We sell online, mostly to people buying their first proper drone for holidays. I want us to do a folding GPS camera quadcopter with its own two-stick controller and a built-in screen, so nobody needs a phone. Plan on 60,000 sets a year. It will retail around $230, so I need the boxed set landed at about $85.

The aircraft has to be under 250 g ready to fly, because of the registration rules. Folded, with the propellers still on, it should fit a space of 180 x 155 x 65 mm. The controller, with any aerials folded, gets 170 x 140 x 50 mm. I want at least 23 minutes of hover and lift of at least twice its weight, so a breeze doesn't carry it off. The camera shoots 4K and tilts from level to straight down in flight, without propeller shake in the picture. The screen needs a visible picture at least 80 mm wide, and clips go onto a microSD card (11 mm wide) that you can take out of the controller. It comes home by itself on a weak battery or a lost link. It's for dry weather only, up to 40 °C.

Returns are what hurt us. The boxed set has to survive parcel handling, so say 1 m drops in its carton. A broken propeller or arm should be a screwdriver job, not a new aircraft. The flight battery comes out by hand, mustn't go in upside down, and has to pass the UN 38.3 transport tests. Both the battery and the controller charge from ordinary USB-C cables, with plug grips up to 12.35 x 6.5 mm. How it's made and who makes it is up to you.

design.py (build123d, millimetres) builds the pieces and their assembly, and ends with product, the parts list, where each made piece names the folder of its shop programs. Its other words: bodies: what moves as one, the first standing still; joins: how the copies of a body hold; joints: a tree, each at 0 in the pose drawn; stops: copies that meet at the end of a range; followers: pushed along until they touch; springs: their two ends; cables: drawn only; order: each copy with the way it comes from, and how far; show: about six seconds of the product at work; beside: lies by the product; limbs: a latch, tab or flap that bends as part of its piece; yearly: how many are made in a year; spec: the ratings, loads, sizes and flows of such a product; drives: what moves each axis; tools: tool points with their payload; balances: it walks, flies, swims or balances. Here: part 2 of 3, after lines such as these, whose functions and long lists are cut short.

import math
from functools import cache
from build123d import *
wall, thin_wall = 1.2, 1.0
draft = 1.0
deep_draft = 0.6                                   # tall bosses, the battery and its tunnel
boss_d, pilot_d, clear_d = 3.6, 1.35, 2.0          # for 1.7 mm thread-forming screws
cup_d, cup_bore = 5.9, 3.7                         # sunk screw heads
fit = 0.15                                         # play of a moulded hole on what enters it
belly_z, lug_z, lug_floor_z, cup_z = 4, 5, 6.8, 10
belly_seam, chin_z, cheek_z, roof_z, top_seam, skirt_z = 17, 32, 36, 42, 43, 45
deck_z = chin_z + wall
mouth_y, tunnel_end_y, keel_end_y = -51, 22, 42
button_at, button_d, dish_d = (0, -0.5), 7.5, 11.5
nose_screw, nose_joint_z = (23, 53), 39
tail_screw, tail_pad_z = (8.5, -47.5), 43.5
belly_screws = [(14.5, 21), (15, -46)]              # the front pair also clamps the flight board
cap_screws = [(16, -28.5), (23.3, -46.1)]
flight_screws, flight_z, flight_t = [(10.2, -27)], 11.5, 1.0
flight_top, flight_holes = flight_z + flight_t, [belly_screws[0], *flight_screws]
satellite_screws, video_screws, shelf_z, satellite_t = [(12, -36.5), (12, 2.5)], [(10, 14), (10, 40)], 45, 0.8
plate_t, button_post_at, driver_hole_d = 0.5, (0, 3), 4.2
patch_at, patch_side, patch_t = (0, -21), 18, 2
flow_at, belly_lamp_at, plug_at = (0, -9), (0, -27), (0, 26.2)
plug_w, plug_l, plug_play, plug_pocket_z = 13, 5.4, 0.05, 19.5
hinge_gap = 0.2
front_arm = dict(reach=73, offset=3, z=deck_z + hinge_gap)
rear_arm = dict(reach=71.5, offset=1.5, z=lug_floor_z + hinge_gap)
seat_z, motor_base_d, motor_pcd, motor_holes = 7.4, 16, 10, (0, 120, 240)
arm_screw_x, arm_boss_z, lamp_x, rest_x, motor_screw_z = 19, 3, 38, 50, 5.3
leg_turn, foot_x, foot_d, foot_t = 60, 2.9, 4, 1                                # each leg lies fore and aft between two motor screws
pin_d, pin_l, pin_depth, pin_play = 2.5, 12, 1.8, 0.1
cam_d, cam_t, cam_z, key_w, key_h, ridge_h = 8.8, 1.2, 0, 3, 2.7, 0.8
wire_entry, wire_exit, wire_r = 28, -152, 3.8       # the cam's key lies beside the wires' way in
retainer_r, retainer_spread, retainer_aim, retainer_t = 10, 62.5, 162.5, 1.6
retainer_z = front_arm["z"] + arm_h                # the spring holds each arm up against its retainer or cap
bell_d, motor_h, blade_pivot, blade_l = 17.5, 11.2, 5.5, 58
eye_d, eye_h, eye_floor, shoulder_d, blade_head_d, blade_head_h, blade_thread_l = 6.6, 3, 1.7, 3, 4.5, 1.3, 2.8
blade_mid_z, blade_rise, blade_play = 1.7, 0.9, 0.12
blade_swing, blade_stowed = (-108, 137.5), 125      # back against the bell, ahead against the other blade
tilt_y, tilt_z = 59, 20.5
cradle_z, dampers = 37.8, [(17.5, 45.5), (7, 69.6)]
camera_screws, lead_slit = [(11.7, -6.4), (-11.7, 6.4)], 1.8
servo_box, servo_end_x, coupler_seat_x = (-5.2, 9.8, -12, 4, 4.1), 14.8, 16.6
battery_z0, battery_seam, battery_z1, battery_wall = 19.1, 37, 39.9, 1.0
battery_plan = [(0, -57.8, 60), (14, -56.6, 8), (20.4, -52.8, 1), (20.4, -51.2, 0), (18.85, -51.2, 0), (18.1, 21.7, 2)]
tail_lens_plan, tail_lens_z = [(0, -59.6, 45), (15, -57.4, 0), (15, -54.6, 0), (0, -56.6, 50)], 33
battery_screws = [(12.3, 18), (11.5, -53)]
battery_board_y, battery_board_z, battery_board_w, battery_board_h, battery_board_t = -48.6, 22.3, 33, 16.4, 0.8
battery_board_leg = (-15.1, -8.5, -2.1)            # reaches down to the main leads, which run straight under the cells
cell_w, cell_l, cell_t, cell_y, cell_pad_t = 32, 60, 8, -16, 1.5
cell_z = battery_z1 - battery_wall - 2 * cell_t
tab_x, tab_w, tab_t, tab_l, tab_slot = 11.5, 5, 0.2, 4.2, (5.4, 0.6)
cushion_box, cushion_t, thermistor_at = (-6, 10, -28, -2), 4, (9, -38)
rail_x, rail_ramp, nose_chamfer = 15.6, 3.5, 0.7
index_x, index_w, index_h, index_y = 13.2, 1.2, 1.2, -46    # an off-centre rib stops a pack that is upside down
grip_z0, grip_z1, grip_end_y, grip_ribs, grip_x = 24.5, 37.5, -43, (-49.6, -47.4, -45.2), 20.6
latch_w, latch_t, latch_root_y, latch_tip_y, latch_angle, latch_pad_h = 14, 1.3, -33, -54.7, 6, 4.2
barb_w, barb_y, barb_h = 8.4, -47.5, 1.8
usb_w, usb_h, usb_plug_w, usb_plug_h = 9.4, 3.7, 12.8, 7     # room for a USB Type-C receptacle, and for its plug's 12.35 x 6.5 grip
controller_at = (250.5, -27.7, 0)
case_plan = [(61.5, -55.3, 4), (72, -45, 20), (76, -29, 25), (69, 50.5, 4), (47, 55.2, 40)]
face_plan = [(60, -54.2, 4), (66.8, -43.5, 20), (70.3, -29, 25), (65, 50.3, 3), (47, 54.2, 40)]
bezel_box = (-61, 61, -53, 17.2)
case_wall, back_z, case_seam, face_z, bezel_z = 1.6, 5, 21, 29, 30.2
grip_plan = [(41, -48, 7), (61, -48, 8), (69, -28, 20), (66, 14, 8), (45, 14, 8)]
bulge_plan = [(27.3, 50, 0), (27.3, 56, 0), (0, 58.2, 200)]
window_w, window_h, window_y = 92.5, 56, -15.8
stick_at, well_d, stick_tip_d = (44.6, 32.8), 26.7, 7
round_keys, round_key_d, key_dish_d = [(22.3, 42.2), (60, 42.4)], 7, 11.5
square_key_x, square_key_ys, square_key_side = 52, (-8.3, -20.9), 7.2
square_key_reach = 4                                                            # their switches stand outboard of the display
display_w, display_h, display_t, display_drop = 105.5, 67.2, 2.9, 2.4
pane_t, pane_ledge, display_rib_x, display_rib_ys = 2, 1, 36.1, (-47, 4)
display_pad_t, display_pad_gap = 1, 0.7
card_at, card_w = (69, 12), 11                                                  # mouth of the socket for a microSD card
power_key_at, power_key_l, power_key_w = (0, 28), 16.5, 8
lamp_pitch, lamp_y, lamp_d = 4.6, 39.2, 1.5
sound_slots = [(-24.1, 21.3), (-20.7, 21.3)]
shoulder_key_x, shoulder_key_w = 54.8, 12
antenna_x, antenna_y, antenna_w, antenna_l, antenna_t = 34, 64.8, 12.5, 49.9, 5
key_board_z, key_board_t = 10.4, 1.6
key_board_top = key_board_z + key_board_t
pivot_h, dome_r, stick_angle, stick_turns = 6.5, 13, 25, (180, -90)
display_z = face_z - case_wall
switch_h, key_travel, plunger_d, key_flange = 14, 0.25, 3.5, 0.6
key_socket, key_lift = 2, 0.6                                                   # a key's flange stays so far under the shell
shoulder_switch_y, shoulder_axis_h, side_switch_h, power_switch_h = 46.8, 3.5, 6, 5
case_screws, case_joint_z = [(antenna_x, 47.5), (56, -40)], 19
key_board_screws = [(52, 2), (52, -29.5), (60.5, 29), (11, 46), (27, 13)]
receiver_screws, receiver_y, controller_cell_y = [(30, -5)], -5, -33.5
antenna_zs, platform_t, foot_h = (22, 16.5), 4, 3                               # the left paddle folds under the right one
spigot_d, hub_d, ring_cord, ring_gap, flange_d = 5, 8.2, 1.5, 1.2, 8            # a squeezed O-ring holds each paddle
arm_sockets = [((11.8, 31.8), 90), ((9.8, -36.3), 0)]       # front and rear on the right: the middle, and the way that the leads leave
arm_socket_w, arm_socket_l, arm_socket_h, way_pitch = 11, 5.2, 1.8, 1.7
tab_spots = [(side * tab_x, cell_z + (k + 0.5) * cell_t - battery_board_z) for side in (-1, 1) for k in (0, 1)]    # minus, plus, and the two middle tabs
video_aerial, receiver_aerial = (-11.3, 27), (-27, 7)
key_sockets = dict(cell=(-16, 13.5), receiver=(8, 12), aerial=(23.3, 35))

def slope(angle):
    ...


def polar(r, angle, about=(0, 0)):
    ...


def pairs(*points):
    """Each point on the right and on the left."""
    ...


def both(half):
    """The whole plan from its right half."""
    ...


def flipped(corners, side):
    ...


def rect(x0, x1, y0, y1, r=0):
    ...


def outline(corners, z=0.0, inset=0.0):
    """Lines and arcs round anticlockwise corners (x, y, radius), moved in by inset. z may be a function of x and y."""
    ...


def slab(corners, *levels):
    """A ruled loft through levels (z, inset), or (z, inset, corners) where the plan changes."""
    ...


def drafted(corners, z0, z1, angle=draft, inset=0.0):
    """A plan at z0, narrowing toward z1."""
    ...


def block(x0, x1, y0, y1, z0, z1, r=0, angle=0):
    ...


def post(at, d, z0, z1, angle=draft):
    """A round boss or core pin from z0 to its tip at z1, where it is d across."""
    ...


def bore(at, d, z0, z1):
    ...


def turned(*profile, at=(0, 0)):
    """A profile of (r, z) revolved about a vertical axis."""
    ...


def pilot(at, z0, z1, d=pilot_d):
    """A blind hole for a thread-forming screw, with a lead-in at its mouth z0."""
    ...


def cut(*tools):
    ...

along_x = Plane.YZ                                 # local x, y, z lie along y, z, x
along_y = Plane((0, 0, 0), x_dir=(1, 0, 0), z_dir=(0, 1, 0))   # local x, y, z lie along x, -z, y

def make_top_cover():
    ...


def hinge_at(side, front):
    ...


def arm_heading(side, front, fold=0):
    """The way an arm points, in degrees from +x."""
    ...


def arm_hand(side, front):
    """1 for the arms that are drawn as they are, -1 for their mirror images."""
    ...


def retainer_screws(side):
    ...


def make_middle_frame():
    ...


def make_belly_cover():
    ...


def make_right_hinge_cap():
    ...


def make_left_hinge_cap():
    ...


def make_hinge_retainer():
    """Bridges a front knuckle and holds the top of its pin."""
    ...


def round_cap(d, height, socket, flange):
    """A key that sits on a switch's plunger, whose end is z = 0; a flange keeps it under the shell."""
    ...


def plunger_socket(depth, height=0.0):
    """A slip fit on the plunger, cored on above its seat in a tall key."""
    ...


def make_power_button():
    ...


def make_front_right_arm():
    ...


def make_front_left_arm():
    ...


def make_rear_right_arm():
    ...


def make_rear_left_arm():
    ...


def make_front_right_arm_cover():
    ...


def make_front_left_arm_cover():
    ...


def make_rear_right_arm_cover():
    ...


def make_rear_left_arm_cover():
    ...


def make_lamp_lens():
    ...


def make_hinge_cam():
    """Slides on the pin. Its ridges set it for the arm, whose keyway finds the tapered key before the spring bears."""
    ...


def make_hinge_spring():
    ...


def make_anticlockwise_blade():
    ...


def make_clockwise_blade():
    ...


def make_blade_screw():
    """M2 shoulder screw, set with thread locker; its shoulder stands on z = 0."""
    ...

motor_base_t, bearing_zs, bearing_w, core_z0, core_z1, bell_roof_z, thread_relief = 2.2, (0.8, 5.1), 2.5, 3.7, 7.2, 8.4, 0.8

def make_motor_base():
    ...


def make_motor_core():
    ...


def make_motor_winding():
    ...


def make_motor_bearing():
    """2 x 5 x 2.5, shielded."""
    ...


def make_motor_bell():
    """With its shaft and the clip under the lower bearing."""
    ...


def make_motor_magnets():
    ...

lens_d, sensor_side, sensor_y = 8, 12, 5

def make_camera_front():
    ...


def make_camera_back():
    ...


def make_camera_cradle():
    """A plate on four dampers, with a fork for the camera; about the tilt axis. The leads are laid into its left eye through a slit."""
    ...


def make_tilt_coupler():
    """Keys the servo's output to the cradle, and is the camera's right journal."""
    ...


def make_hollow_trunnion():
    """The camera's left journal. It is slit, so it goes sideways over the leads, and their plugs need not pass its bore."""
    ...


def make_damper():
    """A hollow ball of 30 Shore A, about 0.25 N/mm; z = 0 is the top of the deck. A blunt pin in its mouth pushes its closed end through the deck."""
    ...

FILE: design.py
def make_servo_case():
    x0, x1, y0, y1, half = servo_box
    with BuildPart() as part:
        add(along_x * block(y0, y1, -half, half, x0, x1, 0.8))
        add(along_x * bore((0, 0), 6.5, x1, x1 + 2))
        cut(along_x * bore((0, 0), 3.05, x1 - 4, x1 + 3))
    return part.part


def make_servo_output():
    with BuildPart() as part:
        add([along_x * bore((0, 0), 3, servo_box[1] - 4, 11.95), along_x * slab(rect(-1.25, 1.25, -1.25, 1.25, 0.5), (11.95, 0), (servo_end_x, 0))])
        cut(along_x * bore((0, 0), 1.6, 11, 15))
    return part.part


def make_camera_module():
    with BuildPart() as part:
        add([along_y * block(-7, 7, -sensor_side / 2, sensor_side / 2, sensor_y, sensor_y + 1), along_y * block(-4.3, 4.3, -4.3, 4.3, sensor_y + 1, sensor_y + 4, 1)])
        add(along_y * turned((0, sensor_y + 4), (lens_d / 2, sensor_y + 4), (lens_d / 2, 13.8), (2.8, 13.8), (2.6, 13.4), (1.5, 13.9), (0, 14.1)))
    return part.part



battery_room_plan = [*battery_plan[:2], (18.9, -53.6, 0), battery_plan[-1]]


def latch_slot(z0, z1):
    return block(-latch_w / 2 - 1, latch_w / 2 + 1, latch_tip_y - 1, latch_root_y, z0, z1) - block(-latch_w / 2, latch_w / 2, latch_tip_y, latch_root_y + 1, z0 - 1, z1 + 1)


def socket_window():
    return block(-6, 6, 20.3, 23, battery_z0 - 1, battery_z0 + battery_wall + 5.6, angle=draft)


def lens_notch():
    return slab(rect(-15.05, 15.05, -60, -54.3), (tail_lens_z, 0), (battery_seam + 1, -0.08))


def nose_lead_in(z, way):
    """Chamfers the nose's edge at z; way is 1 at the top and -1 at the bottom."""
    y = battery_plan[-1][1] - nose_chamfer - 0.1
    return Solid.extrude(Face(Wire.make_polygon([(-20, y - 1, z + way), (-20, y + 2, z - 2 * way), (-20, y + 2, z + way)])), (40, 0, 0))


def index_groove(grow=0.0):
    """The way of the tunnel's index rib along the floor, flared at the nose."""
    half, start, nose = index_w / 2 + 0.4 + grow, index_y - 0.6 - grow, battery_plan[-1][1]
    plan = [(index_x - half, start, 0), (index_x + half, start, 0), (index_x + half, nose - 4, 0), (index_x + half + 1, nose + 1, 0), (index_x - half - 1, nose + 1, 0), (index_x - half, nose - 4, 0)]
    return drafted(plan, battery_z0 + (0.5 if grow else -1), battery_z0 + index_h + 0.25 + grow)


@cache
def make_battery_case():
    floor = battery_z0 + battery_wall
    with BuildPart() as part:
        add(drafted(both(battery_plan), battery_seam, battery_z0, deep_draft))
        cut(drafted(both(battery_room_plan), battery_seam + 1, floor, inset=battery_wall))
        cut(lens_notch())
        for x, y in pairs(*battery_screws):
            add(post((x, y), boss_d - 0.3, floor - 0.3, battery_seam))
            add(block(x - 1.8, x + 1.8, y, 21.2 if y > 0 else -56, floor - 0.3, battery_seam if y > 0 else tail_lens_z, angle=draft))
            cut(pilot((x, y), battery_seam, battery_seam - 4.6))
        # the latch: a tongue of the floor, with a barb and a finger pad
        add(block(-latch_w / 2 - 0.5, latch_w / 2 + 0.5, latch_tip_y - 0.5, latch_root_y + 4, floor - 0.1, battery_z0 + latch_t))
        cut(latch_slot(battery_z0 - 1, battery_z0 + latch_t + 0.1))
        add(along_x * slab([(barb_y, battery_z0 + 0.1, 0), (barb_y, battery_z0 - barb_h, 0), (barb_y + 0.6, battery_z0 - barb_h, 0), (barb_y + 3.9, battery_z0 + 0.1, 0)], (-barb_w / 2, 0), (barb_w / 2, 0)))
        pad = rect(-latch_w / 2 + 0.1, latch_w / 2 - 0.1, latch_tip_y + 0.05, mouth_y - 0.45, 0.8)
        add(drafted(pad, battery_z0 + 0.1, battery_z0 - latch_pad_h))
        cut(drafted(pad, floor + 1, battery_z0 - latch_pad_h + wall, deep_draft, 0.95))
        # ribs for thumb and finger, the index groove, and the nose's lead-in
        add([block(side * 18.3, side * grip_x, y - 0.55, y + 0.55, battery_seam, grip_z0 + 0.8, 0.3, deep_draft) for y in grip_ribs for side in (1, -1)])
        add(index_groove(battery_wall) & block(-20, 20, -60, battery_plan[-1][1] - 0.6, battery_z0, battery_seam))
        cut(index_groove(), nose_lead_in(battery_z0, -1))
        # slots and ledges for the board, and a nest for the socket behind its window
        for side in (1, -1):
            add([block(side * 15.3, side * 18.2, y, y + 1.2, floor - 0.3, battery_seam - 6, angle=deep_draft) for y in (battery_board_y + fit / 2, battery_board_y - battery_board_t - 1.2 - fit / 2)])
            add(block(side * 15.4, side * 18.2, battery_board_y - 1.5, battery_board_y + 0.5, floor - 0.3, battery_board_z))
            add(block(side * (battery_board_w + fit) / 2, side * 18.2, battery_board_y - 1.5, battery_board_y + 0.5, floor, battery_seam - 6.5))
            add(block(side * 7.1, side * 8.3, 16, 21, floor - 0.3, floor + 6, angle=deep_draft))
        cut(socket_window())
    return part.part


@cache
def make_battery_lid():
    hood = [*battery_plan[:4]]
    with BuildPart() as part:
        add(drafted(both(battery_plan), battery_seam, battery_z1))
        add(drafted(both(hood), battery_z1 - 0.5, top_seam - 0.2, inset=0.15))
        cut(drafted(both(battery_room_plan), battery_seam - 1, battery_z1 - battery_wall, inset=battery_wall), nose_lead_in(battery_z1, 1))
        for x, y in pairs(*battery_screws):
            top = battery_z1 if y > 0 else top_seam
            add(post((x, y), cup_d - 0.6, battery_z1 - 0.5, battery_seam))
            cut(post((x, y), cup_bore - 0.3, top + 1, battery_seam + wall), bore((x, y), clear_d, battery_seam - 1, top))
        # the charging socket's mouth lies level with the lid, and the hood is notched for the plug's grip
        y = battery_board_y - battery_board_t - usb_h / 2 + 0.2
        cut(block(-usb_w / 2, usb_w / 2, y - usb_h / 2, y + usb_h / 2, battery_seam, top_seam + 1, 0.6))
        cut(slab(rect(-usb_plug_w / 2, usb_plug_w / 2, y - usb_plug_h / 2, y + usb_plug_h / 2, 1), (battery_z1, 0), (top_seam + 1, -0.08)))
        with BuildSketch(Plane.XY.offset(battery_z1)):
            with Locations((0, cell_y)):
                with GridLocations(5, 5, 5, 10):
                    Circle(0.9)
        extrude(amount=-battery_wall - 0.1, mode=Mode.SUBTRACT)
    return part.part


def make_tail_lens():
    with BuildPart() as part:
        add(slab(both(tail_lens_plan), (tail_lens_z, 0), (battery_seam, 0.06)))
        cut(*(bore(at, boss_d + 0.6, tail_lens_z - 1, battery_seam + 1) for at in pairs(battery_screws[1])))
    return part.part


def make_pouch_cell():
    """With its two tabs, which are soldered into slots of the battery board."""
    with BuildPart() as part:
        add(along_y * block(-cell_w / 2, cell_w / 2, -cell_t, 0, -cell_l / 2, cell_l / 2, 3))
        add([block(x - tab_w / 2, x + tab_w / 2, -cell_l / 2 - tab_l, -cell_l / 2, (cell_t - tab_t) / 2, (cell_t + tab_t) / 2) for x in (tab_x, -tab_x)])
    return part.part


def make_cell_cushion():
    """Lies on the case's floor, presses the cells against the lid, and gives as they swell."""
    with BuildPart() as part:
        add(block(*cushion_box, 0, cushion_t))
    return part.part


def make_cell_thermistor():
    with BuildPart() as part:
        add(block(-1.8, 1.8, -4, 4, 0, -0.5, 1))
    return part.part


def make_cell_pad():
    with BuildPart() as part:
        add(along_y * block(-cell_w / 2, cell_w / 2, -2 * cell_t, 0, 0, cell_pad_t, 1))
    return part.part


blade_xs = [2.5 * k for k in range(-2, 3)]        # two for minus, one for the tail lamp, two for plus


def make_battery_socket():
    floor = battery_z0 + battery_wall
    with BuildPart() as part:
        add(block(-7, 7, 15.6, 20.35, floor, floor + 6.5))
        for x in blade_xs:
            cut(along_y * slab(rect(x - 0.3, x + 0.3, -floor - 4.8, -floor - 1.2), (17, 0), (19.75, 0), (20.45, -0.55)))
    return part.part


def make_battery_plug():
    """Five pointed blades on a body that stands on the flight board."""
    floor = battery_z0 + battery_wall
    with BuildPart() as part:
        add(Pos(*plug_at) * slab(rect(-plug_w / 2, plug_w / 2, -plug_l / 2, plug_l / 2, 0.3), (flight_top, 0), (floor + 5.5, 0), (floor + 6, 0.5)))
        add([along_y * slab(rect(x - 0.3, x + 0.3, -floor - 4.6, -floor - 1.4), (plug_at[1], 0), (18.1, 0), (17.3, 0.2)) for x in blade_xs])
    return part.part


# ---- Boards and bought electronics of the aircraft

def bare_board(corners, holes, thickness, hole_d=2.0):
    with BuildPart() as part:
        with BuildSketch():
            add(Face(outline(corners)))
            if holes:
                with Locations(*holes):
                    Circle(hole_d / 2, mode=Mode.SUBTRACT)
        extrude(amount=thickness, dir=(0, 0, 1))
    return part.part


flight_plan = both([(12.6, -43.3, 1.5), (12.6, -24, 1), (17.5, -24, 1.5), (17.5, 40, 3)])
satellite_plan = rect(-15, 15, -40, 6.5, 2)
battery_board_plan = [(battery_board_leg[0], 0, 0), (battery_board_leg[0], battery_board_leg[2], 0.6), (*battery_board_leg[1:], 0.6), (battery_board_leg[1], 0, 0.6),
                      (battery_board_w / 2, 0, 0), (battery_board_w / 2, battery_board_h, 1), (-battery_board_w / 2, battery_board_h, 1), (-battery_board_w / 2, 0, 0)]
video_plan = rect(-13, 13, 11, 43, 1.5)
plate_plan = both([(14, 10, 2), (14, 48, 4), (10, 58, 2)])
plate_slots = [(x, 47, 55) for x in (-6, -2, 2, 6)]


def make_flight_board():
    return bare_board(flight_plan, pairs(*flight_holes), flight_t)


def make_satellite_board():
    return bare_board(satellite_plan, pairs(*satellite_screws), satellite_t)


def make_battery_board():
    with BuildPart() as part:
        add(bare_board(battery_board_plan, [], battery_board_t))
        with BuildSketch():
            with Locations(*tab_spots):
                SlotOverall(*tab_slot)
        extrude(amount=battery_board_t, mode=Mode.SUBTRACT)
    return part.part


def make_arm_socket():
    """A low header whose plug is pressed in from above. The leads leave along +x; a key at one corner stops a reversed plug."""
    with BuildPart() as part:
        add(block(-arm_socket_l / 2, arm_socket_l / 2, -arm_socket_w / 2, arm_socket_w / 2, 0, arm_socket_h, 0.3))
        cut(make_arm_plug())
    return part.part


def make_arm_plug():
    back, half = 0.8 - arm_socket_l / 2, arm_socket_w / 2 - 0.7
    plan = [(back, -half, 0), (arm_socket_l / 2 - 0.8, -half, 0), (arm_socket_l / 2 - 0.8, 0.6 - half, 0), (arm_socket_l / 2, 0.6 - half, 0), (arm_socket_l / 2, half - 0.6, 0),
            (arm_socket_l / 2 - 0.8, half - 0.6, 0), (arm_socket_l / 2 - 0.8, half, 0), (back + 1, half, 0), (back, half - 1, 0)]
    with BuildPart() as part:
        add(slab(plan, (0.3, 0), (arm_socket_h, 0)))
    return part.part


def make_heat_plate():
    with BuildPart() as part:
        with BuildSketch():
            add(Face(outline(plate_plan)))
            with Locations(*pairs(*video_screws)):
                Circle(clear_d / 2, mode=Mode.SUBTRACT)
            for x, y0, y1 in plate_slots:
                with Locations((x, (y0 + y1) / 2)):
                    SlotCenterToCenter(y1 - y0 - 2, 2, rotation=90, mode=Mode.SUBTRACT)
        extrude(amount=plate_t, dir=(0, 0, 1))
    return part.part


def make_video_module():
    with BuildPart() as part:
        add(bare_board(video_plan, pairs(*video_screws), 0.8))
        add([block(-9, 9, 18, 35, 0.8, 2.8, 0.8), block(-5, 5, 38.5, 42.5, 0.8, 2), block(-3, 3, 11.5, 15.5, 0.8, 3.2)])
        add(bore(video_aerial, 2, 0.8, 2))
    return part.part


def make_patch_antenna():
    with BuildPart() as part:
        add(block(-patch_side / 2, patch_side / 2, -patch_side / 2, patch_side / 2, 0, patch_t - 0.1, 2))
        add([block(-7, 7, -7, 7, patch_t - 0.1, patch_t, 0.5), post((0, 1.7), 1.4, patch_t, patch_t + 0.5, 40)])
    return part.part


def make_flow_sensor():
    with BuildPart() as part:
        add([block(-6, 6, -6, 6, 0, 2.2, 0.8), block(-3, 3, 3, 6, 2.2, 3.2), turned((0, 0), (3.1, 0), (3.1, -1.5), (1.5, -1.5), (1.2, -1.1), (0, -1.1))])
    return part.part


def make_arm_lamp():
    with BuildPart() as part:
        add(block(-6, 6, -1.8, 1.8, 0, 1.2))
    return part.part


def dipole_strip(length, width):
    with BuildPart() as part:
        add(block(-length / 2, length / 2, -width / 2, width / 2, 0, 0.4, 1))
    return part.part


def switch_body():
    """6 x 6 tactile switch."""
    with BuildPart() as part:
        add(block(-3, 3, -3, 3, 0, 3.5, 0.3))
        cut(bore((0, 0), plunger_d + 0.1, 1.5 - key_travel, 4), bore((0, 0), 4.6, 1.5 - key_travel, 2.5))
    return part.part


def switch_plunger(height):
    with BuildPart() as part:
        add(turned((0, 1.5), (2.2, 1.5), (2.2, 2.5), (plunger_d / 2, 2.5), (plunger_d / 2, height - 0.2), (plunger_d / 2 - 0.2, height), (0, height)))
    return part.part


# ---- Standard parts

def pan_screw(d, length, head_d, head_h, point):
    """Origin under the head, shank toward -z; with a cross recess."""
    with BuildPart() as part:
        add(turned((0, -length), (d / 2 - min(point, 0.41 * d), -length), (d / 2, point - length), (d / 2, 0), (head_d / 2, 0), (head_d / 2, 0.55 * head_h), (0.34 * head_d, head_h), (0, head_h)))
        with BuildSketch(Plane.XY.offset(head_h)):
            Rectangle(0.55 * head_d, 0.13 * head_d)
            Rectangle(0.13 * head_d, 0.55 * head_d)
        extrude(amount=-0.6 * head_h, mode=Mode.SUBTRACT)
    return part.part


def tapping_screw(d, length):
    return pan_screw(d, length, round(1.9 * d, 1), 0.83 * d, 0.8 * d)


def make_antenna_screw():
    """A 2.2 thread-forming screw with a flange under its head."""
    with BuildPart() as part:
        add([tapping_screw(2.2, 6.5), bore((0, 0), flange_d, 0, 0.6)])
    return part.part


def dowel(d, length):
    with BuildPart() as part:
        Cylinder(d / 2, length, align=(Align.CENTER, Align.CENTER, Align.MIN))
        chamfer(part.edges().filter_by(GeomType.CIRCLE), d / 10)
    return part.part


def make_foot():
    with BuildPart() as part:
        add(turned((0, 0), (foot_d / 2, 0), (0.85 * foot_d / 2, -foot_t), (0, -foot_t)))
    return part.part


# ---- Controller

square_keys = [(square_key_x, y) for y in square_key_ys]
lamps = [((k - 1.5) * lamp_pitch, lamp_y) for k in range(4)]
usb_z = key_board_top + 1.6
shoulder_z0 = key_board_top + 0.4


def square_key_plan(sx=1, sy=1):
    """A square with its corner toward (sx, sy) cut off."""
    h, c = square_key_side / 2, 2.2
    corners = [(-h, -h, 0.8), (h, -h, 0.8), (h, h - c, 1), (h - c, h, 1), (-h, h, 0.8)]
    return [(sx * x, sy * y, r) for x, y, r in corners[::sx * sy]]


window_plan = rect(-window_w / 2, window_w / 2, window_y - window_h / 2, window_y + window_h / 2, 0.6)
view_plan = rect(-window_w / 2, window_w / 2, window_y - window_h / 2 + pane_ledge, window_y + window_h / 2 - pane_ledge)
display_y, pane_z, display_rib_z = window_y - display_drop, bezel_z - pane_t, display_z - display_t - display_pad_gap
power_key_plan = rect(-power_key_l / 2, power_key_l / 2, -power_key_w / 2, power_key_w / 2, power_key_w / 2 - 0.3)


def upper_body(t=0.0):
    """The upper shell as a solid, t under its skin."""
    shell = slab(both(case_plan), (case_seam - t, t), (case_seam + 2 - 0.4 * t, t + 0.06), (face_z - t, 0.55 * t + 0.3 * (t > 0), both(face_plan)))
    return shell.fuse(slab(rect(*bezel_box, 4), (face_z - t - 0.1, 0.6 + 1.1 * t), (bezel_z - t, 1.5 + 1.1 * t)))


def lower_body(t=0.0):
    """The lower shell with its two grips and the bulge between the antennas, t under its skin."""
    shell = slab(both(case_plan), (case_seam + t, t), (10.5 + 0.4 * t, t + 0.2), (back_z + t, 4 + 0.4 * t))
    grips = [slab(flipped(grip_plan, side), (back_z + t + 0.5, t), (2.5 + 0.5 * t, 1.2 + t), (t, 4.5 + 0.4 * t)) for side in (1, -1)]
    return shell.fuse(*grips, slab(both(bulge_plan), (case_seam + t, t), (9.4 + 0.5 * t, t + 0.21), (7.4 + t, 2 + 0.3 * t)))


def mount_notches(z0, z1):
    return [block(x - antenna_w / 2 - 0.1, x + antenna_w / 2 + 0.1, 51, 59, z0, z1) for x in (antenna_x, -antenna_x)]


@cache
def make_upper_shell():
    with BuildPart() as part:
        add(upper_body())
        cut(upper_body(case_wall))
        # a brow over the lower shell's bulge
        brow = slab(both(bulge_plan), (case_seam, 0), (case_seam + 2.2, 0.06), (case_seam + 3.6, 1.6))
        add(brow & block(-30, 30, 54.2, 60, case_seam - 1, face_z))
        # locating lips and screw bosses
        lip = slab(both(case_plan), (case_seam - 1.5, case_wall + 0.25), (case_seam + 0.1, case_wall + 0.15), (case_seam + 0.6, 1), (face_z, 1))
        lip -= drafted(both(case_plan), case_seam - 2, face_z + 1, inset=case_wall + 1.4)
        lip &= upper_body(case_wall / 3).fuse(block(-80, 80, -60, 60, case_seam - 2, case_seam))
        add([lip & block(*zone, face_z + 1, case_seam - 2, angle=draft) for zone in ((-80, -60, -38, 42), (60, 80, -38, 42), (-45, 45, -60, -50))])
        # bars above and below the view area seat the display, and carry the pane's ledges; a fence locates the display
        for way in (1, -1):
            edge = window_y + way * window_h / 2
            add(block(-display_w / 2 + 1, display_w / 2 - 1, edge - way * pane_ledge, edge + way * 1.4, bezel_z - 1, display_z, angle=draft))
        top, bottom, side_x = display_y + display_h / 2 + fit, display_y - display_h / 2 - fit, display_w / 2 + fit
        for x0, x1, y0, y1 in ((side_x, side_x + wall, 3, 12), (side_x, side_x + wall, -48, -39), (32, 42, top, top + wall), (46.5, 51.5, bottom - 1.6, bottom)):
            add([block(side * x0, side * x1, y0, y1, bezel_z - 1, display_z - display_t, angle=draft) & upper_body(case_wall / 3) for side in (1, -1)])
        for x, y in pairs(*case_screws):
            z = case_joint_z + (3 if y > 0 else 0)
            add(post((x, y), 4.6, (face_z if y > 0 else bezel_z) - 0.5, z))
            cut(pilot((x, y), z, min(z + 6.2, face_z - 1.2), 1.75))
        cut(*mount_notches(case_seam - 3, case_joint_z + 3.1))
        # window, stick wells, keys, lamps, sound slots and the two finger scoops
        through = (face_z - 3, bezel_z + 1)
        cut(slab(window_plan, (pane_z, 0), (bezel_z + 1, 0)), slab(view_plan, *((z, 0) for z in through)))
        cut(*(bore(at, well_d - 2.3 + fit, *through) for at in pairs(stick_at)), *(bore(at, round_key_d + 0.5, *through) for at in pairs(*round_keys)))
        cut(*(turned((0, face_z - 0.6), (round_key_d / 2, face_z - 0.6), (key_dish_d / 2, face_z), (0, face_z), at=at) for at in pairs(round_keys[0])))
        for x, y in pairs(*square_keys):
            cut(Pos(x, y) * slab(square_key_plan(1 if x > 0 else -1, 1 if y == square_key_ys[0] else -1), *((z, -0.25) for z in through)))
        cut(Pos(*power_key_at) * slab(power_key_plan, *((z, -0.25) for z in through)), *(bore(at, lamp_d + 0.2, *through) for at in lamps))
        cut(*(Location((*at, 0), -20) * block(-0.65, 0.65, -2.1, 2.1, *through, 0.5) for at in sound_slots))
        for side in (1, -1):
            cut(slab(flipped([(62.2, -35, 0), (66.8, -32, 1.5), (66.3, -2, 1.5), (62.2, 1.5, 0)], side), (face_z + 0.1, 0), (face_z - 0.6, 0.9)))
    return part.part


def key_notches():
    half = shoulder_key_w / 2 + 0.25
    return [slab(rect(x - half, x + half, 49, 58), (shoulder_z0 - 0.25, 0), (case_seam + 1, -0.15)) for x in (shoulder_key_x, -shoulder_key_x)]


def usb_opening(y0=54, y1=60):
    """The plug's grip passes through the wall."""
    return along_y * block(-usb_plug_w / 2, usb_plug_w / 2, -usb_z - usb_plug_h / 2, -usb_z + usb_plug_h / 2, y0, y1, 1.5)


def card_opening(reach=8):
    """A slot for the card, flared for a fingernail."""
    x, y = card_at
    return along_x * slab(rect(y - card_w / 2 - 0.4, y + card_w / 2 + 0.4, key_board_top, key_board_top + 1.8, 0.4), (x + 0.3, 0), (x + 2.2, -0.05), (x + 4, -1.3), (x + reach, -1.4))


@cache
def make_lower_shell():
    with BuildPart() as part:
        add(lower_body())
        cut(lower_body(case_wall))
        floor = lambda x, y: (case_wall if abs(x) > 45 and y < 10 else back_z + case_wall) - 0.3
        for at in pairs(*case_screws):
            add(post(at, 7.2, floor(*at), case_joint_z, deep_draft))
            cut(post(at, 4.7, -1, case_joint_z - case_wall, deep_draft), bore(at, 2.5, 0, case_joint_z + 1))
        for at in pairs(*key_board_screws, *receiver_screws):
            add(post(at, 3.9, floor(*at), key_board_z))
            cut(pilot(at, key_board_z, back_z + 1))
        # two buttressed ribs fence the cell and back the display
        for side in (1, -1):
            x = side * display_rib_x
            add(block(x - 0.8, x + 0.8, *display_rib_ys, back_z + 1, display_rib_z, angle=deep_draft))
            add([block(x, x + side * 3.6, y - 0.8, y + 0.8, back_z + 1, display_rib_z, angle=deep_draft) for y in (display_rib_ys[0] + 2, sum(display_rib_ys) / 2, display_rib_ys[1] - 2)])
        cut(*mount_notches(case_joint_z, case_seam + 1), *key_notches(), usb_opening(), card_opening())
    return part.part


def make_stick_ring():
    """The funnel round a stick; z = 0 is the shell's face."""
    r = well_d / 2
    with BuildPart() as part:
        add(turned((r, 0), (r, 0.7), (r - 0.5, 1.1), (r - 1.7, 1.1), (10.3, -1.5), (10.3, -2.1), (r - 1.5, -2.1), (r - 1.15, -1.6), (r - 1.15, 0)))
    return part.part


stick_collar_z, stick_neck_z, stick_end_z, dome_edge = 7.5, 16, 20.5, 6         # the dome's skirt still shuts the well with the stick in a corner
tip_l, tip_neck_d, tip_neck_l, tip_dish_d, tip_dish_depth, tip_edge = 10, 5, 4.5, 4, 1, 0.4
tip_core_d, tip_tap_l, tip_hole_l = 2.5, 5.3, 6.2                               # for M3


def make_stick_dome():
    """About the stick's pivot; the tip clamps it on the lever's collar."""
    rim, inner, hole = polar(dome_r, dome_edge), dome_r - 1.1, (3 + fit) / 2
    lip = (math.sqrt(inner ** 2 - rim[1] ** 2), rim[1])
    with BuildPart() as part:
        with BuildSketch(Plane.XZ):
            with BuildLine():
                RadiusArc(rim, polar(dome_r, 76), -dome_r)
                Polyline(polar(dome_r, 76), (2.7, stick_neck_z), (hole, stick_neck_z), (hole, stick_collar_z), (2.9, stick_collar_z), polar(inner, 75))
                RadiusArc(polar(inner, 75), lip, inner)
                Line(lip, rim)
            make_face()
        revolve(axis=Axis.Z)
    return part.part


tip_outside = [(tip_neck_d / 2, 0), (tip_neck_d / 2, tip_neck_l), (stick_tip_d / 2, tip_neck_l + (stick_tip_d - tip_neck_d) / 2), (stick_tip_d / 2, tip_l - tip_edge),
               (stick_tip_d / 2 - tip_edge, tip_l), (tip_dish_d / 2, tip_l), (0, tip_l - tip_dish_depth)]
tip_hollow = [(0, tip_hole_l + tip_core_d / 2 * slope(31)), (tip_core_d / 2, tip_hole_l), (tip_core_d / 2, 0)]


def make_stick_tip():
    """Knurled, and tapped M3 for the lever's stem."""
    with BuildPart() as part:
        add(turned((0, 0), *tip_outside))
        cut(turned((0, 0), *tip_hollow[::-1]), bore((0, 0), 3, 0, tip_tap_l))
    return part.part


def make_stick_base():
    """A frame with two potentiometers and centring springs; the rim of its top opening stops the lever."""
    top = 3.4
    rim = top * slope(stick_angle) + 1.5 / math.cos(math.radians(stick_angle))
    with BuildPart() as part:
        add([block(-6.5, 6.5, -6.5, 6.5, 0, pivot_h + top, 1.5), block(6.5, 9.3, -4, 4, 0, pivot_h + 2.5, 0.5), block(-4, 4, 6.5, 9.3, 0, pivot_h + 2.5, 0.5)])
        cut(block(-4.5, 4.5, -4.5, 4.5, pivot_h - 3.5, pivot_h + top - 0.4), block(-rim, rim, -rim, rim, pivot_h, pivot_h + top))
        cut(along_x * bore((0, pivot_h), 2.05, -6.5, 6.5), along_y * bore((0, -pivot_h), 2.05, -6.5, 6.5))
    return part.part


def make_stick_gimbal():
    with BuildPart() as part:
        add([block(-4.45, 4.45, -2.6, 2.6, -1.8, 1.8), along_x * bore((0, 0), 2, -6.4, 6.4)])
        cut(block(-3.2, 3.2, -1.55, 1.55, -2, 2), along_y * bore((0, 0), 1.55, -3, 3))
    return part.part


def make_stick_lever():
    with BuildPart() as part:
        add([bore((0, 0), 3, -1.5, stick_end_z), bore((0, 0), 4.8, stick_collar_z - 1, stick_collar_z), along_y * bore((0, 0), 1.5, -2.5, 2.5)])
    return part.part


plunger_top = key_board_top + switch_h
flange_top = face_z - case_wall - key_lift - plunger_top


def make_round_key():
    return round_cap(round_key_d, face_z + 1.2 - plunger_top, key_socket, key_socket + flange_top)


def key_undercut():
    """Room under a square key for the display's border."""
    return block(-20, -2.75, -20, 20, -key_socket - 2, display_z + 1 - plunger_top, angle=draft)


def cranked_key(hand):
    """A square key reaches in over the display from a foot on its plunger; the foot keeps it under the shell."""
    top, bottom = bezel_z + 1 - plunger_top, -key_socket - 1
    with BuildPart() as part:
        add(Pos(-square_key_reach, 0) * slab(square_key_plan(), (bottom, 0), (top - 0.5, 0.08), (top, 0.5)))
        add(block(-4, 3.3, -2.9, 2.9, bottom, flange_top + 0.1, 1, draft))
        cut(key_undercut(), plunger_socket(-bottom))
        if hand < 0:
            mirror(about=Plane.YZ, mode=Mode.REPLACE)
    return part.part


def make_square_key():
    return cranked_key(1)


def make_mirrored_square_key():
    return cranked_key(-1)


def make_power_key():
    top = face_z + 1 - plunger_top
    with BuildPart() as part:
        add([slab(power_key_plan, (-key_socket, 0), (top - 0.5, 0.08), (top, 0.5)), drafted(power_key_plan, -key_socket, flange_top, inset=-key_flange)])
        cut(plunger_socket(key_socket, top), *(block(side * 3.2, side * 6.6, -2.3, 2.3, -key_socket - 0.5, top - 1.5, 1.3, draft) for side in (1, -1)))
        cut(turned((1.9, top + 0.1), (2.1, top - 0.3), (2.6, top - 0.3), (2.8, top + 0.1)))
    return part.part


def shoulder_undercut():
    """Room for the switch behind a shoulder key, beside its leg."""
    return along_y * block(-20, 4.7, -20, 20, -5, -1.8, angle=draft)


def shoulder_key(side):
    """About its switch's axis at the plunger's end. The face follows the slant of the case, and so does a tab at each end, close behind the wall."""
    half, z0, z1 = shoulder_key_w / 2, shoulder_z0 - key_board_top - shoulder_axis_h, case_seam - 0.25 - key_board_top - shoulder_axis_h
    inboard = [(-half - 1.8, -1.8, 0), (1 - half, -1.8, 0), (1 - half, -0.1, 0), (-half - 1.8, 0.2, 0)]
    outboard = [(half - 1, -4, 0), (half + 1.8, -4, 0), (half + 1.8, -2.9, 0), (half - 1, -2.3, 0)]
    with BuildPart() as part:
        add(along_y * block(-half, half, -z1, -z0, -4, 5, 1, deep_draft))
        add([slab(tab, (z0 + 1, 0), (z1 - 1, 0)) for tab in (inboard, outboard)])
        cut(shoulder_undercut())
        cut(slab([(8, 1.3, 0), (8, 6, 0), (-8, 6, 0), (-8, 4.2, 0)], (-6, 0), (8, 0)))
        cut(along_y * plunger_socket(1.8), *(along_y * block(way * 2.9, way * 4.6, -z1 + 1.1, -z0 - 1.1, -2, 0.5, angle=draft) for way in (1, -1)))
        if side < 0:
            mirror(about=Plane.YZ, mode=Mode.REPLACE)
    return part.part


def make_right_shoulder_key():
    return shoulder_key(1)


def make_left_shoulder_key():
    return shoulder_key(-1)


def make_shoulder_switch():
    """The same switch on a right-angle bracket; z along its plunger."""
    with BuildPart() as part:
        add([switch_body(), block(-3, 3, 3, shoulder_axis_h, 0, 3.5)])
    return part.part


def make_light_guide():
    """Leads the four lamps' light up to the face; z = 0 is the shell's underside."""
    with BuildPart() as part:
        add(along_y * block(-8.6, 8.6, 0, face_z - case_wall - key_board_top - 1.5, -lamp_d / 2 - 0.15, lamp_d / 2 + 0.15))
        add([bore((x, 0), lamp_d, -0.1, case_wall) for x, _ in lamps])
        cut(*(along_y * block(x + 1.5, x + lamp_pitch - 1.5, 2, 20, -2, 2) for x, _ in lamps[:3]))
    return part.part


# Antennas, about their upright hinge axis; z = 0 is the face that a paddle turns on

paddle_plan = [(-antenna_w / 2, -antenna_w / 2, antenna_w / 2 - 0.05), (antenna_w / 2, -antenna_w / 2, antenna_w / 2 - 0.05), (antenna_w / 2, antenna_l, 0.8), (-antenna_w / 2, antenna_l, 0.8)]
paddle_room_plan = rect(-antenna_w / 2, antenna_w / 2, 5.5, antenna_l, 0.8)
spigot_l, paddle_roof_z = platform_t - 0.5, antenna_t - 1.1
mount_back = case_plan[-1][1] + 0.1 - antenna_y


def coax_window():
    """The coaxial lead enters under the root's roof and passes round the hub."""
    ring = post((0, 0), hub_d + 2.3, -1, paddle_roof_z - 0.7).fuse(block(-8, 8, -8, 2.5, -1, paddle_roof_z - 0.7, angle=draft), block(-3, 3, 0, 8, -1, paddle_roof_z - 0.7, angle=draft))
    return ring - post((0, 0), hub_d - 0.2, antenna_t, -2, deep_draft)

def make_antenna_paddle():
    with BuildPart() as part:
        add(slab(paddle_plan, (0, 0), (antenna_t - 0.5, 0.06), (antenna_t, 0.4)))
        cut(drafted(paddle_room_plan, -1, 1, inset=0.95), drafted(paddle_room_plan, 0, paddle_roof_z, inset=1.7), coax_window())
        add(post((0, 0), spigot_d - 0.08, 0, -spigot_l, deep_draft))
        cut(pilot((0, 0), -spigot_l, 6.5 - spigot_l + 0.6, 1.75))
    return part.part


def make_friction_ring():
    with BuildPart() as part:
        Torus((spigot_d + ring_cord) / 2, ring_cord / 2)
    return part.part


def make_antenna_lid():
    with BuildPart() as part:
        add(slab(paddle_room_plan, (0, 1.05), (1, 1.05)))
    return part.part


def coax_channel():
    return slab(rect(-1.2, 1.2, mount_back + 0.3, 0.3 - antenna_w / 2), (wall - platform_t, 0), (7, 0, rect(-1.3, 1.3, mount_back + 0.3, 0.4 - antenna_w / 2)))


def antenna_mount(z):
    """A platform at height z for the paddle, on a foot that is clamped between the shells; its back wall stops the paddle both ways. But for that wall."""
    half, foot_z, screw_y = antenna_w / 2, case_joint_z - z, case_screws[0][1] - antenna_y
    with BuildPart() as part:
        add(slab([(-half, screw_y - 3, 4), (half, screw_y - 3, 4), (half, mount_back + 0.5, 0), (-half, mount_back + 0.5, 0)], (foot_z, 0.06), (foot_z + foot_h, 0.06)))
        add(drafted([(-half, mount_back, 0), (half, mount_back, 0), (half, half, half - 0.05), (-half, half, half - 0.05)], 0, -platform_t, deep_draft))
        add(drafted(rect(-half, half, mount_back, -half), 0, max(antenna_t - 1, foot_z + foot_h), deep_draft))
        cut(post((0, 0), antenna_w + 0.4, 7, 0, deep_draft), bore((0, screw_y), 2.5, -7, 7))
        # the coaxial lead lies in a channel and drops through the foot
        cut(coax_channel(), slab(rect(-1.2, 1.2, screw_y + 3.9, mount_back + 0.3), (-7, -0.1), (foot_z + foot_h, 0), (7, -0.1)))
        cut(bore((0, 0), spigot_d + fit, -7, 1), post((0, 0), flange_d + 0.6, -7, ring_gap - spigot_l))
    return part.part


def make_antenna_mount():
    return antenna_mount(antenna_zs[0])


def make_low_antenna_mount():
    return antenna_mount(antenna_zs[1])


key_board_foot = [(41, 7, 1), (41, -33.5, 1.5), (61.5, -33.5, 1.5)]
key_board_head = [(65.5, 47, 1.5), (58, 50.4, 1), (39.5, 51, 1), (39.5, 42.5, 1), (28.5, 42.5, 1), (28.5, 51, 1), (7, 51, 1), (7, 55, 1)]
card_tab = [(64.3, card_at[1] - 8.5, 1), (card_at[0], card_at[1] - 8.5, 1), (card_at[0], card_at[1] + 8.5, 1), (65.9, card_at[1] + 8.5, 1)]      # under the card's socket, on the right only
key_board_plan = [*key_board_foot, *card_tab, *key_board_head, *flipped([*key_board_foot, (66, 24, 2), *key_board_head], -1)]


def make_key_board():
    return bare_board(key_board_plan, pairs(*key_board_screws), key_board_t)


def make_video_receiver():
    with BuildPart() as part:
        add(bare_board(rect(-34, 34, -10, 10, 1.5), [(x, y - receiver_y) for x, y in pairs(*receiver_screws)], 1))
        add([block(-24, -2, -7, 8, 1, 3.2, 0.8), block(2, 24, -9.5, -4.5, 1, 3), block(6, 18, -2, 8, 1, 2.2), block(key_sockets["receiver"][0] - 6, key_sockets["receiver"][0] + 6, 5.5, 9.5, 1, 3.9), bore(receiver_aerial, 2, 1, 2.2)])
    return part.part


def make_display():
    """z = 0 is its face."""
    with BuildPart() as part:
        add(block(-display_w / 2, display_w / 2, -display_h / 2, display_h / 2, 0, -display_t, 0.5))
    return part.part


def make_window_pane():
    with BuildPart() as part:
        add(drafted(window_plan, 0, pane_t, 0, fit))
    return part.part


def make_display_pad():
    """z = 0 is the display's back."""
    with BuildPart() as part:
        add(block(-3, 3, *display_rib_ys, 0, -display_pad_t))
    return part.part


def make_controller_cell():
    with BuildPart() as part:
        add(along_x * block(-16.5, 16.5, 0, 10, -35, 35, 2.5))
    return part.part


# ---- Where the copies stand

up, down = (0, 0, 1), (0, 0, -1)
upside_down = Rot(180, 0, 0)
# name, side, front, way of turning seen from above, angle of the bell, lag of its two blades
corners = [("front right", 1, True, 1, 144, (0, 0)), ("front left", -1, True, -1, 46, (4, -4)), ("rear right", 1, False, -1, 42, (-3, 3)), ("rear left", -1, False, 1, 131, (-4, 4))]
arm_of = [front_arm if front else rear_arm for _, _, front, *_ in corners]
hand_of = [arm_hand(side, front) for _, side, front, *_ in corners]
arm_places = [Location((*hinge_at(side, front), arm["z"]), arm_heading(side, front)) for (_, side, front, *_), arm in zip(corners, arm_of)]


def on_arm(k, x, y, z):
    """A place on arm k; +y is its outward side."""
    return arm_places[k] * Pos(x, hand_of[k] * y, z)


motor_places = [on_arm(k, arm["reach"], arm["offset"], seat_z) for k, arm in enumerate(arm_of)]
bell_places = [Location(place.position, corner[4]) for place, corner in zip(motor_places, corners)]
pivot_places = [[bell * Rot(0, 0, turn) * Pos(blade_pivot, 0, motor_h) for turn in (0, 180)] for bell in bell_places]
blade_places = [[pivot * Location((0, 0, blade_play / 2), lag) for pivot, lag in zip(pivots, corner[5])] for pivots, corner in zip(pivot_places, corners)]
foot_places = [on_arm(k, *polar(foot_x, leg_turn, (arm["reach"], arm["offset"])), foot_t - arm["z"]) for k, arm in enumerate(arm_of)]
camera_place = Pos(0, tilt_y, tilt_z)
satellite_top = shelf_z + satellite_t
controller = Pos(controller_at)
key_spots = [*pairs(*round_keys), *pairs(*((x + square_key_reach, y) for x, y in square_keys)), power_key_at]
switch_places = [controller * Pos(*at, key_board_top) for at in key_spots]
key_places = [place * Pos(0, 0, switch_h) for place in switch_places]
shoulder_places = [controller * Pos(side * shoulder_key_x, shoulder_switch_y, key_board_top + shoulder_axis_h) for side in (1, -1)]
stick_places = [controller * Pos(*at, key_board_top + pivot_h) for at in pairs(stick_at)]
antenna_places = [controller * Pos(*at, z) for at, z in zip(pairs((antenna_x, antenna_y)), antenna_zs)]
arm_socket_places = [Location((side * x, y, flight_top), 90 - side * (90 - way)) for (x, y), way in arm_sockets for side in (1, -1)]
deck_dipole_at, paddle_dipole_y = (0, 35.8), 29
tail_dipole_place = Pos(0, mouth_y + 1.21, 12) * Rot(-88.93, 0, 0)      # on the belly's drafted tail wall, clear of the flight board

if __name__ == "__main__":
    screw = tapping_screw(1.7, 5)
    long_case_screw, case_screw, long_screw = tapping_screw(2.2, 9.5), tapping_screw(2.2, 6.5), tapping_screw(1.7, 8)
    motor_screw, servo_screw = pan_screw(1.6, 4, 3.2, 1.3, 0.2), pan_screw(1.6, 5, 3.2, 1.3, 0.2)
    pin, spring, cam, retainer = dowel(pin_d, pin_l), make_hinge_spring(), make_hinge_cam(), make_hinge_retainer()
    motor_base, motor_core, motor_winding, motor_bearing = make_motor_base(), make_motor_core(), make_motor_winding(), make_motor_bearing()
    motor_bell, motor_magnets = make_motor_bell(), make_motor_magnets()
    anticlockwise_blade, clockwise_blade, blade_screw = make_anticlockwise_blade(), make_clockwise_blade(), make_blade_screw()
    lens, lamp, foot, damper, cell, dipole = make_lamp_lens(), make_arm_lamp(), make_foot(), make_damper(), make_pouch_cell(), dipole_strip(22, 4)
    control_dipole, arm_socket, arm_plug, display_pad = dipole_strip(35, 6), make_arm_socket(), make_arm_plug(), make_display_pad()
    switch, plunger, shoulder_switch, shoulder_plunger = switch_body(), switch_plunger(switch_h), make_shoulder_switch(), switch_plunger(side_switch_h)
    round_key, square_key, mirrored_square_key = make_round_key(), make_square_key(), make_mirrored_square_key()
    stick_base, stick_gimbal, stick_lever = make_stick_base(), make_stick_gimbal(), make_stick_lever()
    stick_dome, stick_tip, stick_ring = make_stick_dome(), make_stick_tip(), make_stick_ring()
    paddle, lid, antenna_screw, friction_ring = make_antenna_paddle(), make_antenna_lid(), make_antenna_screw(), make_friction_ring()
    assembly = Compound(children=[
        Location() * make_middle_frame(),  # Middle frame-1
        Location() * make_top_cover(),  # Top cover-1
        Location() * make_belly_cover(),  # Belly cover-1
        Location() * make_right_hinge_cap(),  # Right hinge cap-1
        Location() * make_left_hinge_cap(),  # Left hinge cap-1
        *[Location((*hinge_at(side, True), retainer_z), 90 - side * (90 - retainer_aim)) * retainer for side in (1, -1)],  # Hinge retainer
        *[Pos(*at, retainer_z + retainer_t) * screw for side in (1, -1) for at in retainer_screws(side)],  # Retainer screw
        *[Pos(*at, nose_joint_z - wall) * upside_down * screw for at in pairs(nose_screw)],  # Top cover screw
        *[Pos(*at, tail_pad_z - wall - 0.07) * upside_down * screw for at in pairs(tail_screw)],  # Top cover screw
        *[Pos(*at, cup_z - wall) * upside_down * long_screw for at in pairs(belly_screws[0])],  # Long belly screw
        *[Pos(*at, cup_z - wall) * upside_down * screw for at in pairs(belly_screws[1])],  # Belly screw
        *[Pos(*at, cup_z - wall) * upside_down * screw for at in pairs(*cap_screws)],  # Hinge cap screw
        arm_places[0] * make_front_right_arm(),  # Front right arm-1
        arm_places[1] * make_front_left_arm(),  # Front left arm-1
        arm_places[2] * make_rear_right_arm(),  # Rear right arm-1
        arm_places[3] * make_rear_left_arm(),  # Rear left arm-1
        arm_places[0] * make_front_right_arm_cover(),  # Front right arm cover-1
        arm_places[1] * make_front_left_arm_cover(),  # Front left arm cover-1
        arm_places[2] * make_rear_right_arm_cover(),  # Rear right arm cover-1
        arm_places[3] * make_rear_left_arm_cover(),  # Rear left arm cover-1
        *[place * Pos(arm_screw_x, 0, arm_boss_z - 1.1) * upside_down * screw for place in arm_places],  # Arm screw
        *[place * Pos(0, 0, -hinge_gap - pin_depth) * pin for place in arm_places],  # Hinge pin
        *[place * Location((0, 0, cam_z), hand * wire_entry) * cam for place, hand in zip(arm_places, hand_of)],  # Hinge cam
        *[place * Pos(0, 0, cam_z + cam_t) * spring for place in arm_places],  # Hinge spring
        *[place * Pos(lamp_x, 0, 0) * lens for place in arm_places],  # Lamp lens
        Pos(*belly_lamp_at, belly_z) * lens,  # Lamp lens-5
        *[place * Pos(lamp_x, 0, wall + 1) * lamp for place in arm_places],  # Arm lamp
        *[place * foot for place in foot_places],  # Foot
        *[place * motor_base for place in motor_places],  # Motor base
        *[place * motor_core for place in motor_places],  # Motor core
        *[place * motor_winding for place in motor_places],  # Motor winding
        *[place * Pos(0, 0, z) * motor_bearing for place in motor_places for z in bearing_zs],  # Motor bearing
        *[place * motor_bell for place in bell_places],  # Motor bell
        *[place * motor_magnets for place in bell_places],  # Motor magnets
        *[place * Pos(*polar(motor_pcd / 2, angle), motor_screw_z - seat_z) * upside_down * motor_screw for place in motor_places for angle in motor_holes],  # Motor screw
        *[place * anticlockwise_blade for k in (0, 3) for place in blade_places[k]],  # Anticlockwise blade
        *[place * clockwise_blade for k in (1, 2) for place in blade_places[k]],  # Clockwise blade
        *[place * blade_screw for pivots in pivot_places for place in pivots],  # Blade screw
        *[Pos(*at, deck_z) * damper for at in pairs(*dampers)],  # Damper
        camera_place * make_camera_cradle(),  # Camera cradle-1
        camera_place * make_camera_front(),  # Camera front-1
        camera_place * make_camera_back(),  # Camera back-1
        *[camera_place * along_y.location * Pos(*at, -wall) * upside_down * screw for at in camera_screws],  # Camera screw
        camera_place * make_camera_module(),  # Camera module-1
        camera_place * make_servo_case(),  # Servo case-1
        camera_place * make_servo_output(),  # Servo output-1
        camera_place * make_tilt_coupler(),  # Tilt coupler-1
        camera_place * make_hollow_trunnion(),  # Hollow trunnion-1
        camera_place * Pos(coupler_seat_x, 0, 0) * Rot(0, 90, 0) * servo_screw,  # Servo screw-1
        Pos(0, 0, flight_top) * Rot(0, 180, 0) * make_flight_board(),  # Flight board-1
        *[Pos(*at, flight_top) * screw for at in pairs(*flight_screws)],  # Flight board screw
        *[place * arm_socket for place in arm_socket_places],  # Arm socket
        *[place * arm_plug for place in arm_socket_places],  # Arm plug
        Location() * make_battery_plug(),  # Battery plug-1
        Pos(*flow_at, belly_z + wall) * make_flow_sensor(),  # Flow sensor-1
        Pos(0, 0, shelf_z) * make_satellite_board(),  # Satellite board-1
        *[Pos(*at, satellite_top) * screw for at in pairs(*satellite_screws)],  # Satellite board screw
        Pos(*patch_at, satellite_top) * make_patch_antenna(),  # Patch antenna-1
        Pos(*button_at, satellite_top) * switch,  # Power switch-1
        Pos(*button_at, satellite_top) * switch_plunger(power_switch_h),  # Power switch plunger-1
        Pos(*button_at, satellite_top + power_switch_h) * make_power_button(),  # Power button-1
        Pos(0, 0, shelf_z) * make_heat_plate(),  # Heat plate-1
        Pos(0, 0, shelf_z + plate_t) * make_video_module(),  # Video module-1
        *[Pos(*at, shelf_z + plate_t + 0.8) * screw for at in pairs(*video_screws)],  # Video module screw
        Pos(*deck_dipole_at, deck_z) * dipole,  # Dipole-1
        tail_dipole_place * control_dipole,  # Control dipole-1
        Location() * make_battery_case(),  # Battery case-1
        Location() * make_battery_lid(),  # Battery lid-1
        Location() * make_tail_lens(),  # Tail lens-1
        Location() * make_battery_socket(),  # Battery socket-1
        Pos(0, battery_board_y, battery_board_z) * Rot(90, 0, 0) * make_battery_board(),  # Battery board-1
        *[Pos(0, cell_y, cell_z + k * cell_t) * cell for k in (0, 1)],  # Pouch cell
        Pos(0, cell_y + cell_l / 2, cell_z) * make_cell_pad(),  # Cell pad-1
        Pos(0, 0, battery_z0 + battery_wall) * make_cell_cushion(),  # Cell cushion-1
        Pos(*thermistor_at, cell_z) * make_cell_thermistor(),  # Cell thermistor-1
        *[Pos(*at, battery_seam + wall) * screw for at in pairs(*battery_screws)],  # Battery screw
        controller * make_lower_shell(),  # Lower shell-1
        controller * make_upper_shell(),  # Upper shell-1
        *[controller * Pos(*at, case_joint_z - case_wall) * upside_down * long_case_screw for at in pairs(case_screws[0])],  # Long case screw
        *[controller * Pos(*at, case_joint_z - case_wall) * upside_down * case_screw for at in pairs(case_screws[1])],  # Case screw
        controller * Pos(0, 0, key_board_z) * make_key_board(),  # Key board-1
        *[controller * Pos(*at, key_board_top) * screw for at in pairs(*key_board_screws)],  # Key board screw
        controller * Pos(0, receiver_y, key_board_z) * make_video_receiver(),  # Video receiver-1
        *[controller * Pos(*at, key_board_z + 1) * screw for at in pairs(*receiver_screws)],  # Receiver screw
        controller * Pos(0, controller_cell_y, back_z + case_wall) * make_controller_cell(),  # Controller cell-1
        controller * Pos(0, display_y, display_z) * make_display(),  # Display-1
        *[controller * Pos(side * (display_rib_x + 1.4), 0, display_z - display_t) * display_pad for side in (1, -1)],  # Display pad
        controller * Pos(0, 0, pane_z) * make_window_pane(),  # Window pane-1
        controller * Pos(0, lamp_y, face_z - case_wall) * make_light_guide(),  # Light guide-1
        *[place * switch for place in switch_places],  # Key switch
        *[place * plunger for place in switch_places],  # Key plunger
        *[place * round_key for place in key_places[:4]],  # Round key
        *[key_places[k] * Rot(0, 0, turn) * square_key for k, turn in ((4, 0), (7, 180))],  # Square key
        *[key_places[k] * Rot(0, 0, turn) * mirrored_square_key for k, turn in ((5, 0), (6, 180))],  # Mirrored square key
        key_places[8] * make_power_key(),  # Power key-1
        *[place * along_y.location * shoulder_switch for place in shoulder_places],  # Shoulder switch
        *[place * along_y.location * shoulder_plunger for place in shoulder_places],  # Shoulder plunger
        shoulder_places[0] * Pos(0, side_switch_h, 0) * make_right_shoulder_key(),  # Right shoulder key-1
        shoulder_places[1] * Pos(0, side_switch_h, 0) * make_left_shoulder_key(),  # Left shoulder key-1
        *[place * Location((0, 0, -pivot_h), turn) * stick_base for place, turn in zip(stick_places, stick_turns)],  # Stick base
        *[place * stick_gimbal for place in stick_places],  # Stick gimbal
        *[place * stick_lever for place in stick_places],  # Stick lever
        *[place * stick_dome for place in stick_places],  # Stick dome
        *[place * Pos(0, 0, stick_neck_z) * stick_tip for place in stick_places],  # Stick tip
        *[controller * Pos(*at, face_z) * stick_ring for at in pairs(stick_at)],  # Stick ring
        antenna_places[0] * make_antenna_mount(),  # Antenna mount-1
        antenna_places[1] * make_low_antenna_mount(),  # Low antenna mount-1
        *[place * paddle for place in antenna_places],  # Antenna paddle
        *[place * lid for place in antenna_places],  # Antenna lid
        antenna_places[0] * Location((0, paddle_dipole_y, paddle_roof_z - 0.4), 90) * control_dipole,  # Control dipole-2
        antenna_places[1] * Location((0, paddle_dipole_y, paddle_roof_z - 0.4), 90) * dipole,  # Dipole-2
        *[place * Pos(0, 0, -spigot_l) * upside_down * antenna_screw for place in antenna_places],  # Antenna screw
        *[place * Pos(0, 0, ring_gap / 2 - spigot_l) * friction_ring for place in antenna_places],  # Friction ring
    ])


# ---- The product

def xyz(place):
    return [round(v, 3) for v in place.position]


def copies(name, *numbers):
    return [f"{name}-{n}" for n in numbers]


def made(name, material, finish, **more):
    return {name: {"folder": name.lower().replace(" ", "_"), "material": material, "finish": finish, **more}}


def bought(name, what, finish=None, grams=None, material=None, **more):
    facts = {"finish": finish, "grams": grams, "material": material}
    return {name: {"bought": what, **{key: value for key, value in facts.items() if value}, **more}}


def tapped(d, pitch, start, end, male=False):
    return {"male": male, "d": d, "pitch": pitch, "from": list(start), "to": list(end)}


def put(names, way=None, travel=20):
    return {"put": [names] if isinstance(names, str) else names, **({"from": list(way), "travel": travel} if way else {})}


def stowed(k):
    """Before an arm folds, one blade is laid along it and the outer one is swung back. The rear arms fold first."""
    name, side, front, spin, bell_angle, lags = corners[k]
    turn = (arm_heading(side, front) - bell_angle + 90) % 180 - 90
    outer = round((arm_heading(side, front) - bell_angle - turn) / 180) % 2
    return {f"{name} rotor": spin * turn, f"{name} blade {outer + 1}": blade_stowed - spin * lags[outer]}


grey, arm_grey, silver, dark, key_grey = "#6b7089 paint", "#596079 paint", "#c0c4d8 paint", "#26272c plastic", "#4b4e5e plastic"
motor_unit = "brushless outrunner motor 1404, 2600 rpm/V, 7.6 V 30 W"
servo_unit = "2 g micro servo 5 V, 250:1, 25 N mm"
arm_connector = "five-way low-profile wire-to-board header and crimp plug, keyed and latching, 1.7 mm pitch, 4 A a way"
stick_unit = "two-axis control stick, 10k potentiometers, spring centred, M3 steel stem"
switch_unit = "tactile switch 6 x 6 x {} mm, 1.6 N, 12 V 50 mA"
titles = [name.capitalize() for name, *_ in corners]
blade_names = [copies("Anticlockwise blade", 1, 2), copies("Clockwise blade", 1, 2), copies("Clockwise blade", 3, 4), copies("Anticlockwise blade", 3, 4)]
key_names = [*copies("Round key", 1, 2, 3, 4), "Square key-1", *copies("Mirrored square key", 1, 2), "Square key-2", "Power key-1"]
key_jobs = ["take-off key", "headless key", "speed key", "home key", "photo key", "menu key", "video key", "lamp key", "power key"]
hands, mounts, paddle_dipoles = ("right", "left"), ("Antenna mount-1", "Low antenna mount-1"), ("Control dipole-2", "Dipole-2")

pieces = {
    **made("Middle frame", "PC-ABS", grey), **made("Top cover", "ABS", grey), **made("Belly cover", "PC-ABS", arm_grey),
    **made("Right hinge cap", "PC-ABS", silver), **made("Left hinge cap", "PC-ABS", silver), **made("Hinge retainer", "PA6-GF30", dark),
    **{name: facts for title in titles for end in (" arm", " arm cover") for name, facts in made(title + end, "PA6-GF30", arm_grey).items()},
    **made("Hinge cam", "acetal (POM)", "white plastic"), **made("Lamp lens", "PC", "clear"),
    **made("Hinge spring", "stainless steel 304", "stainless steel"),
    **made("Anticlockwise blade", "PA6-GF30", dark), **made("Clockwise blade", "PA6-GF30", dark),
    **made("Blade screw", "cold-heading steel C10C", "blackened steel", threads=[tapped(2, 0.4, (0, 0, -0.4), (0, 0, -blade_thread_l), True)]),
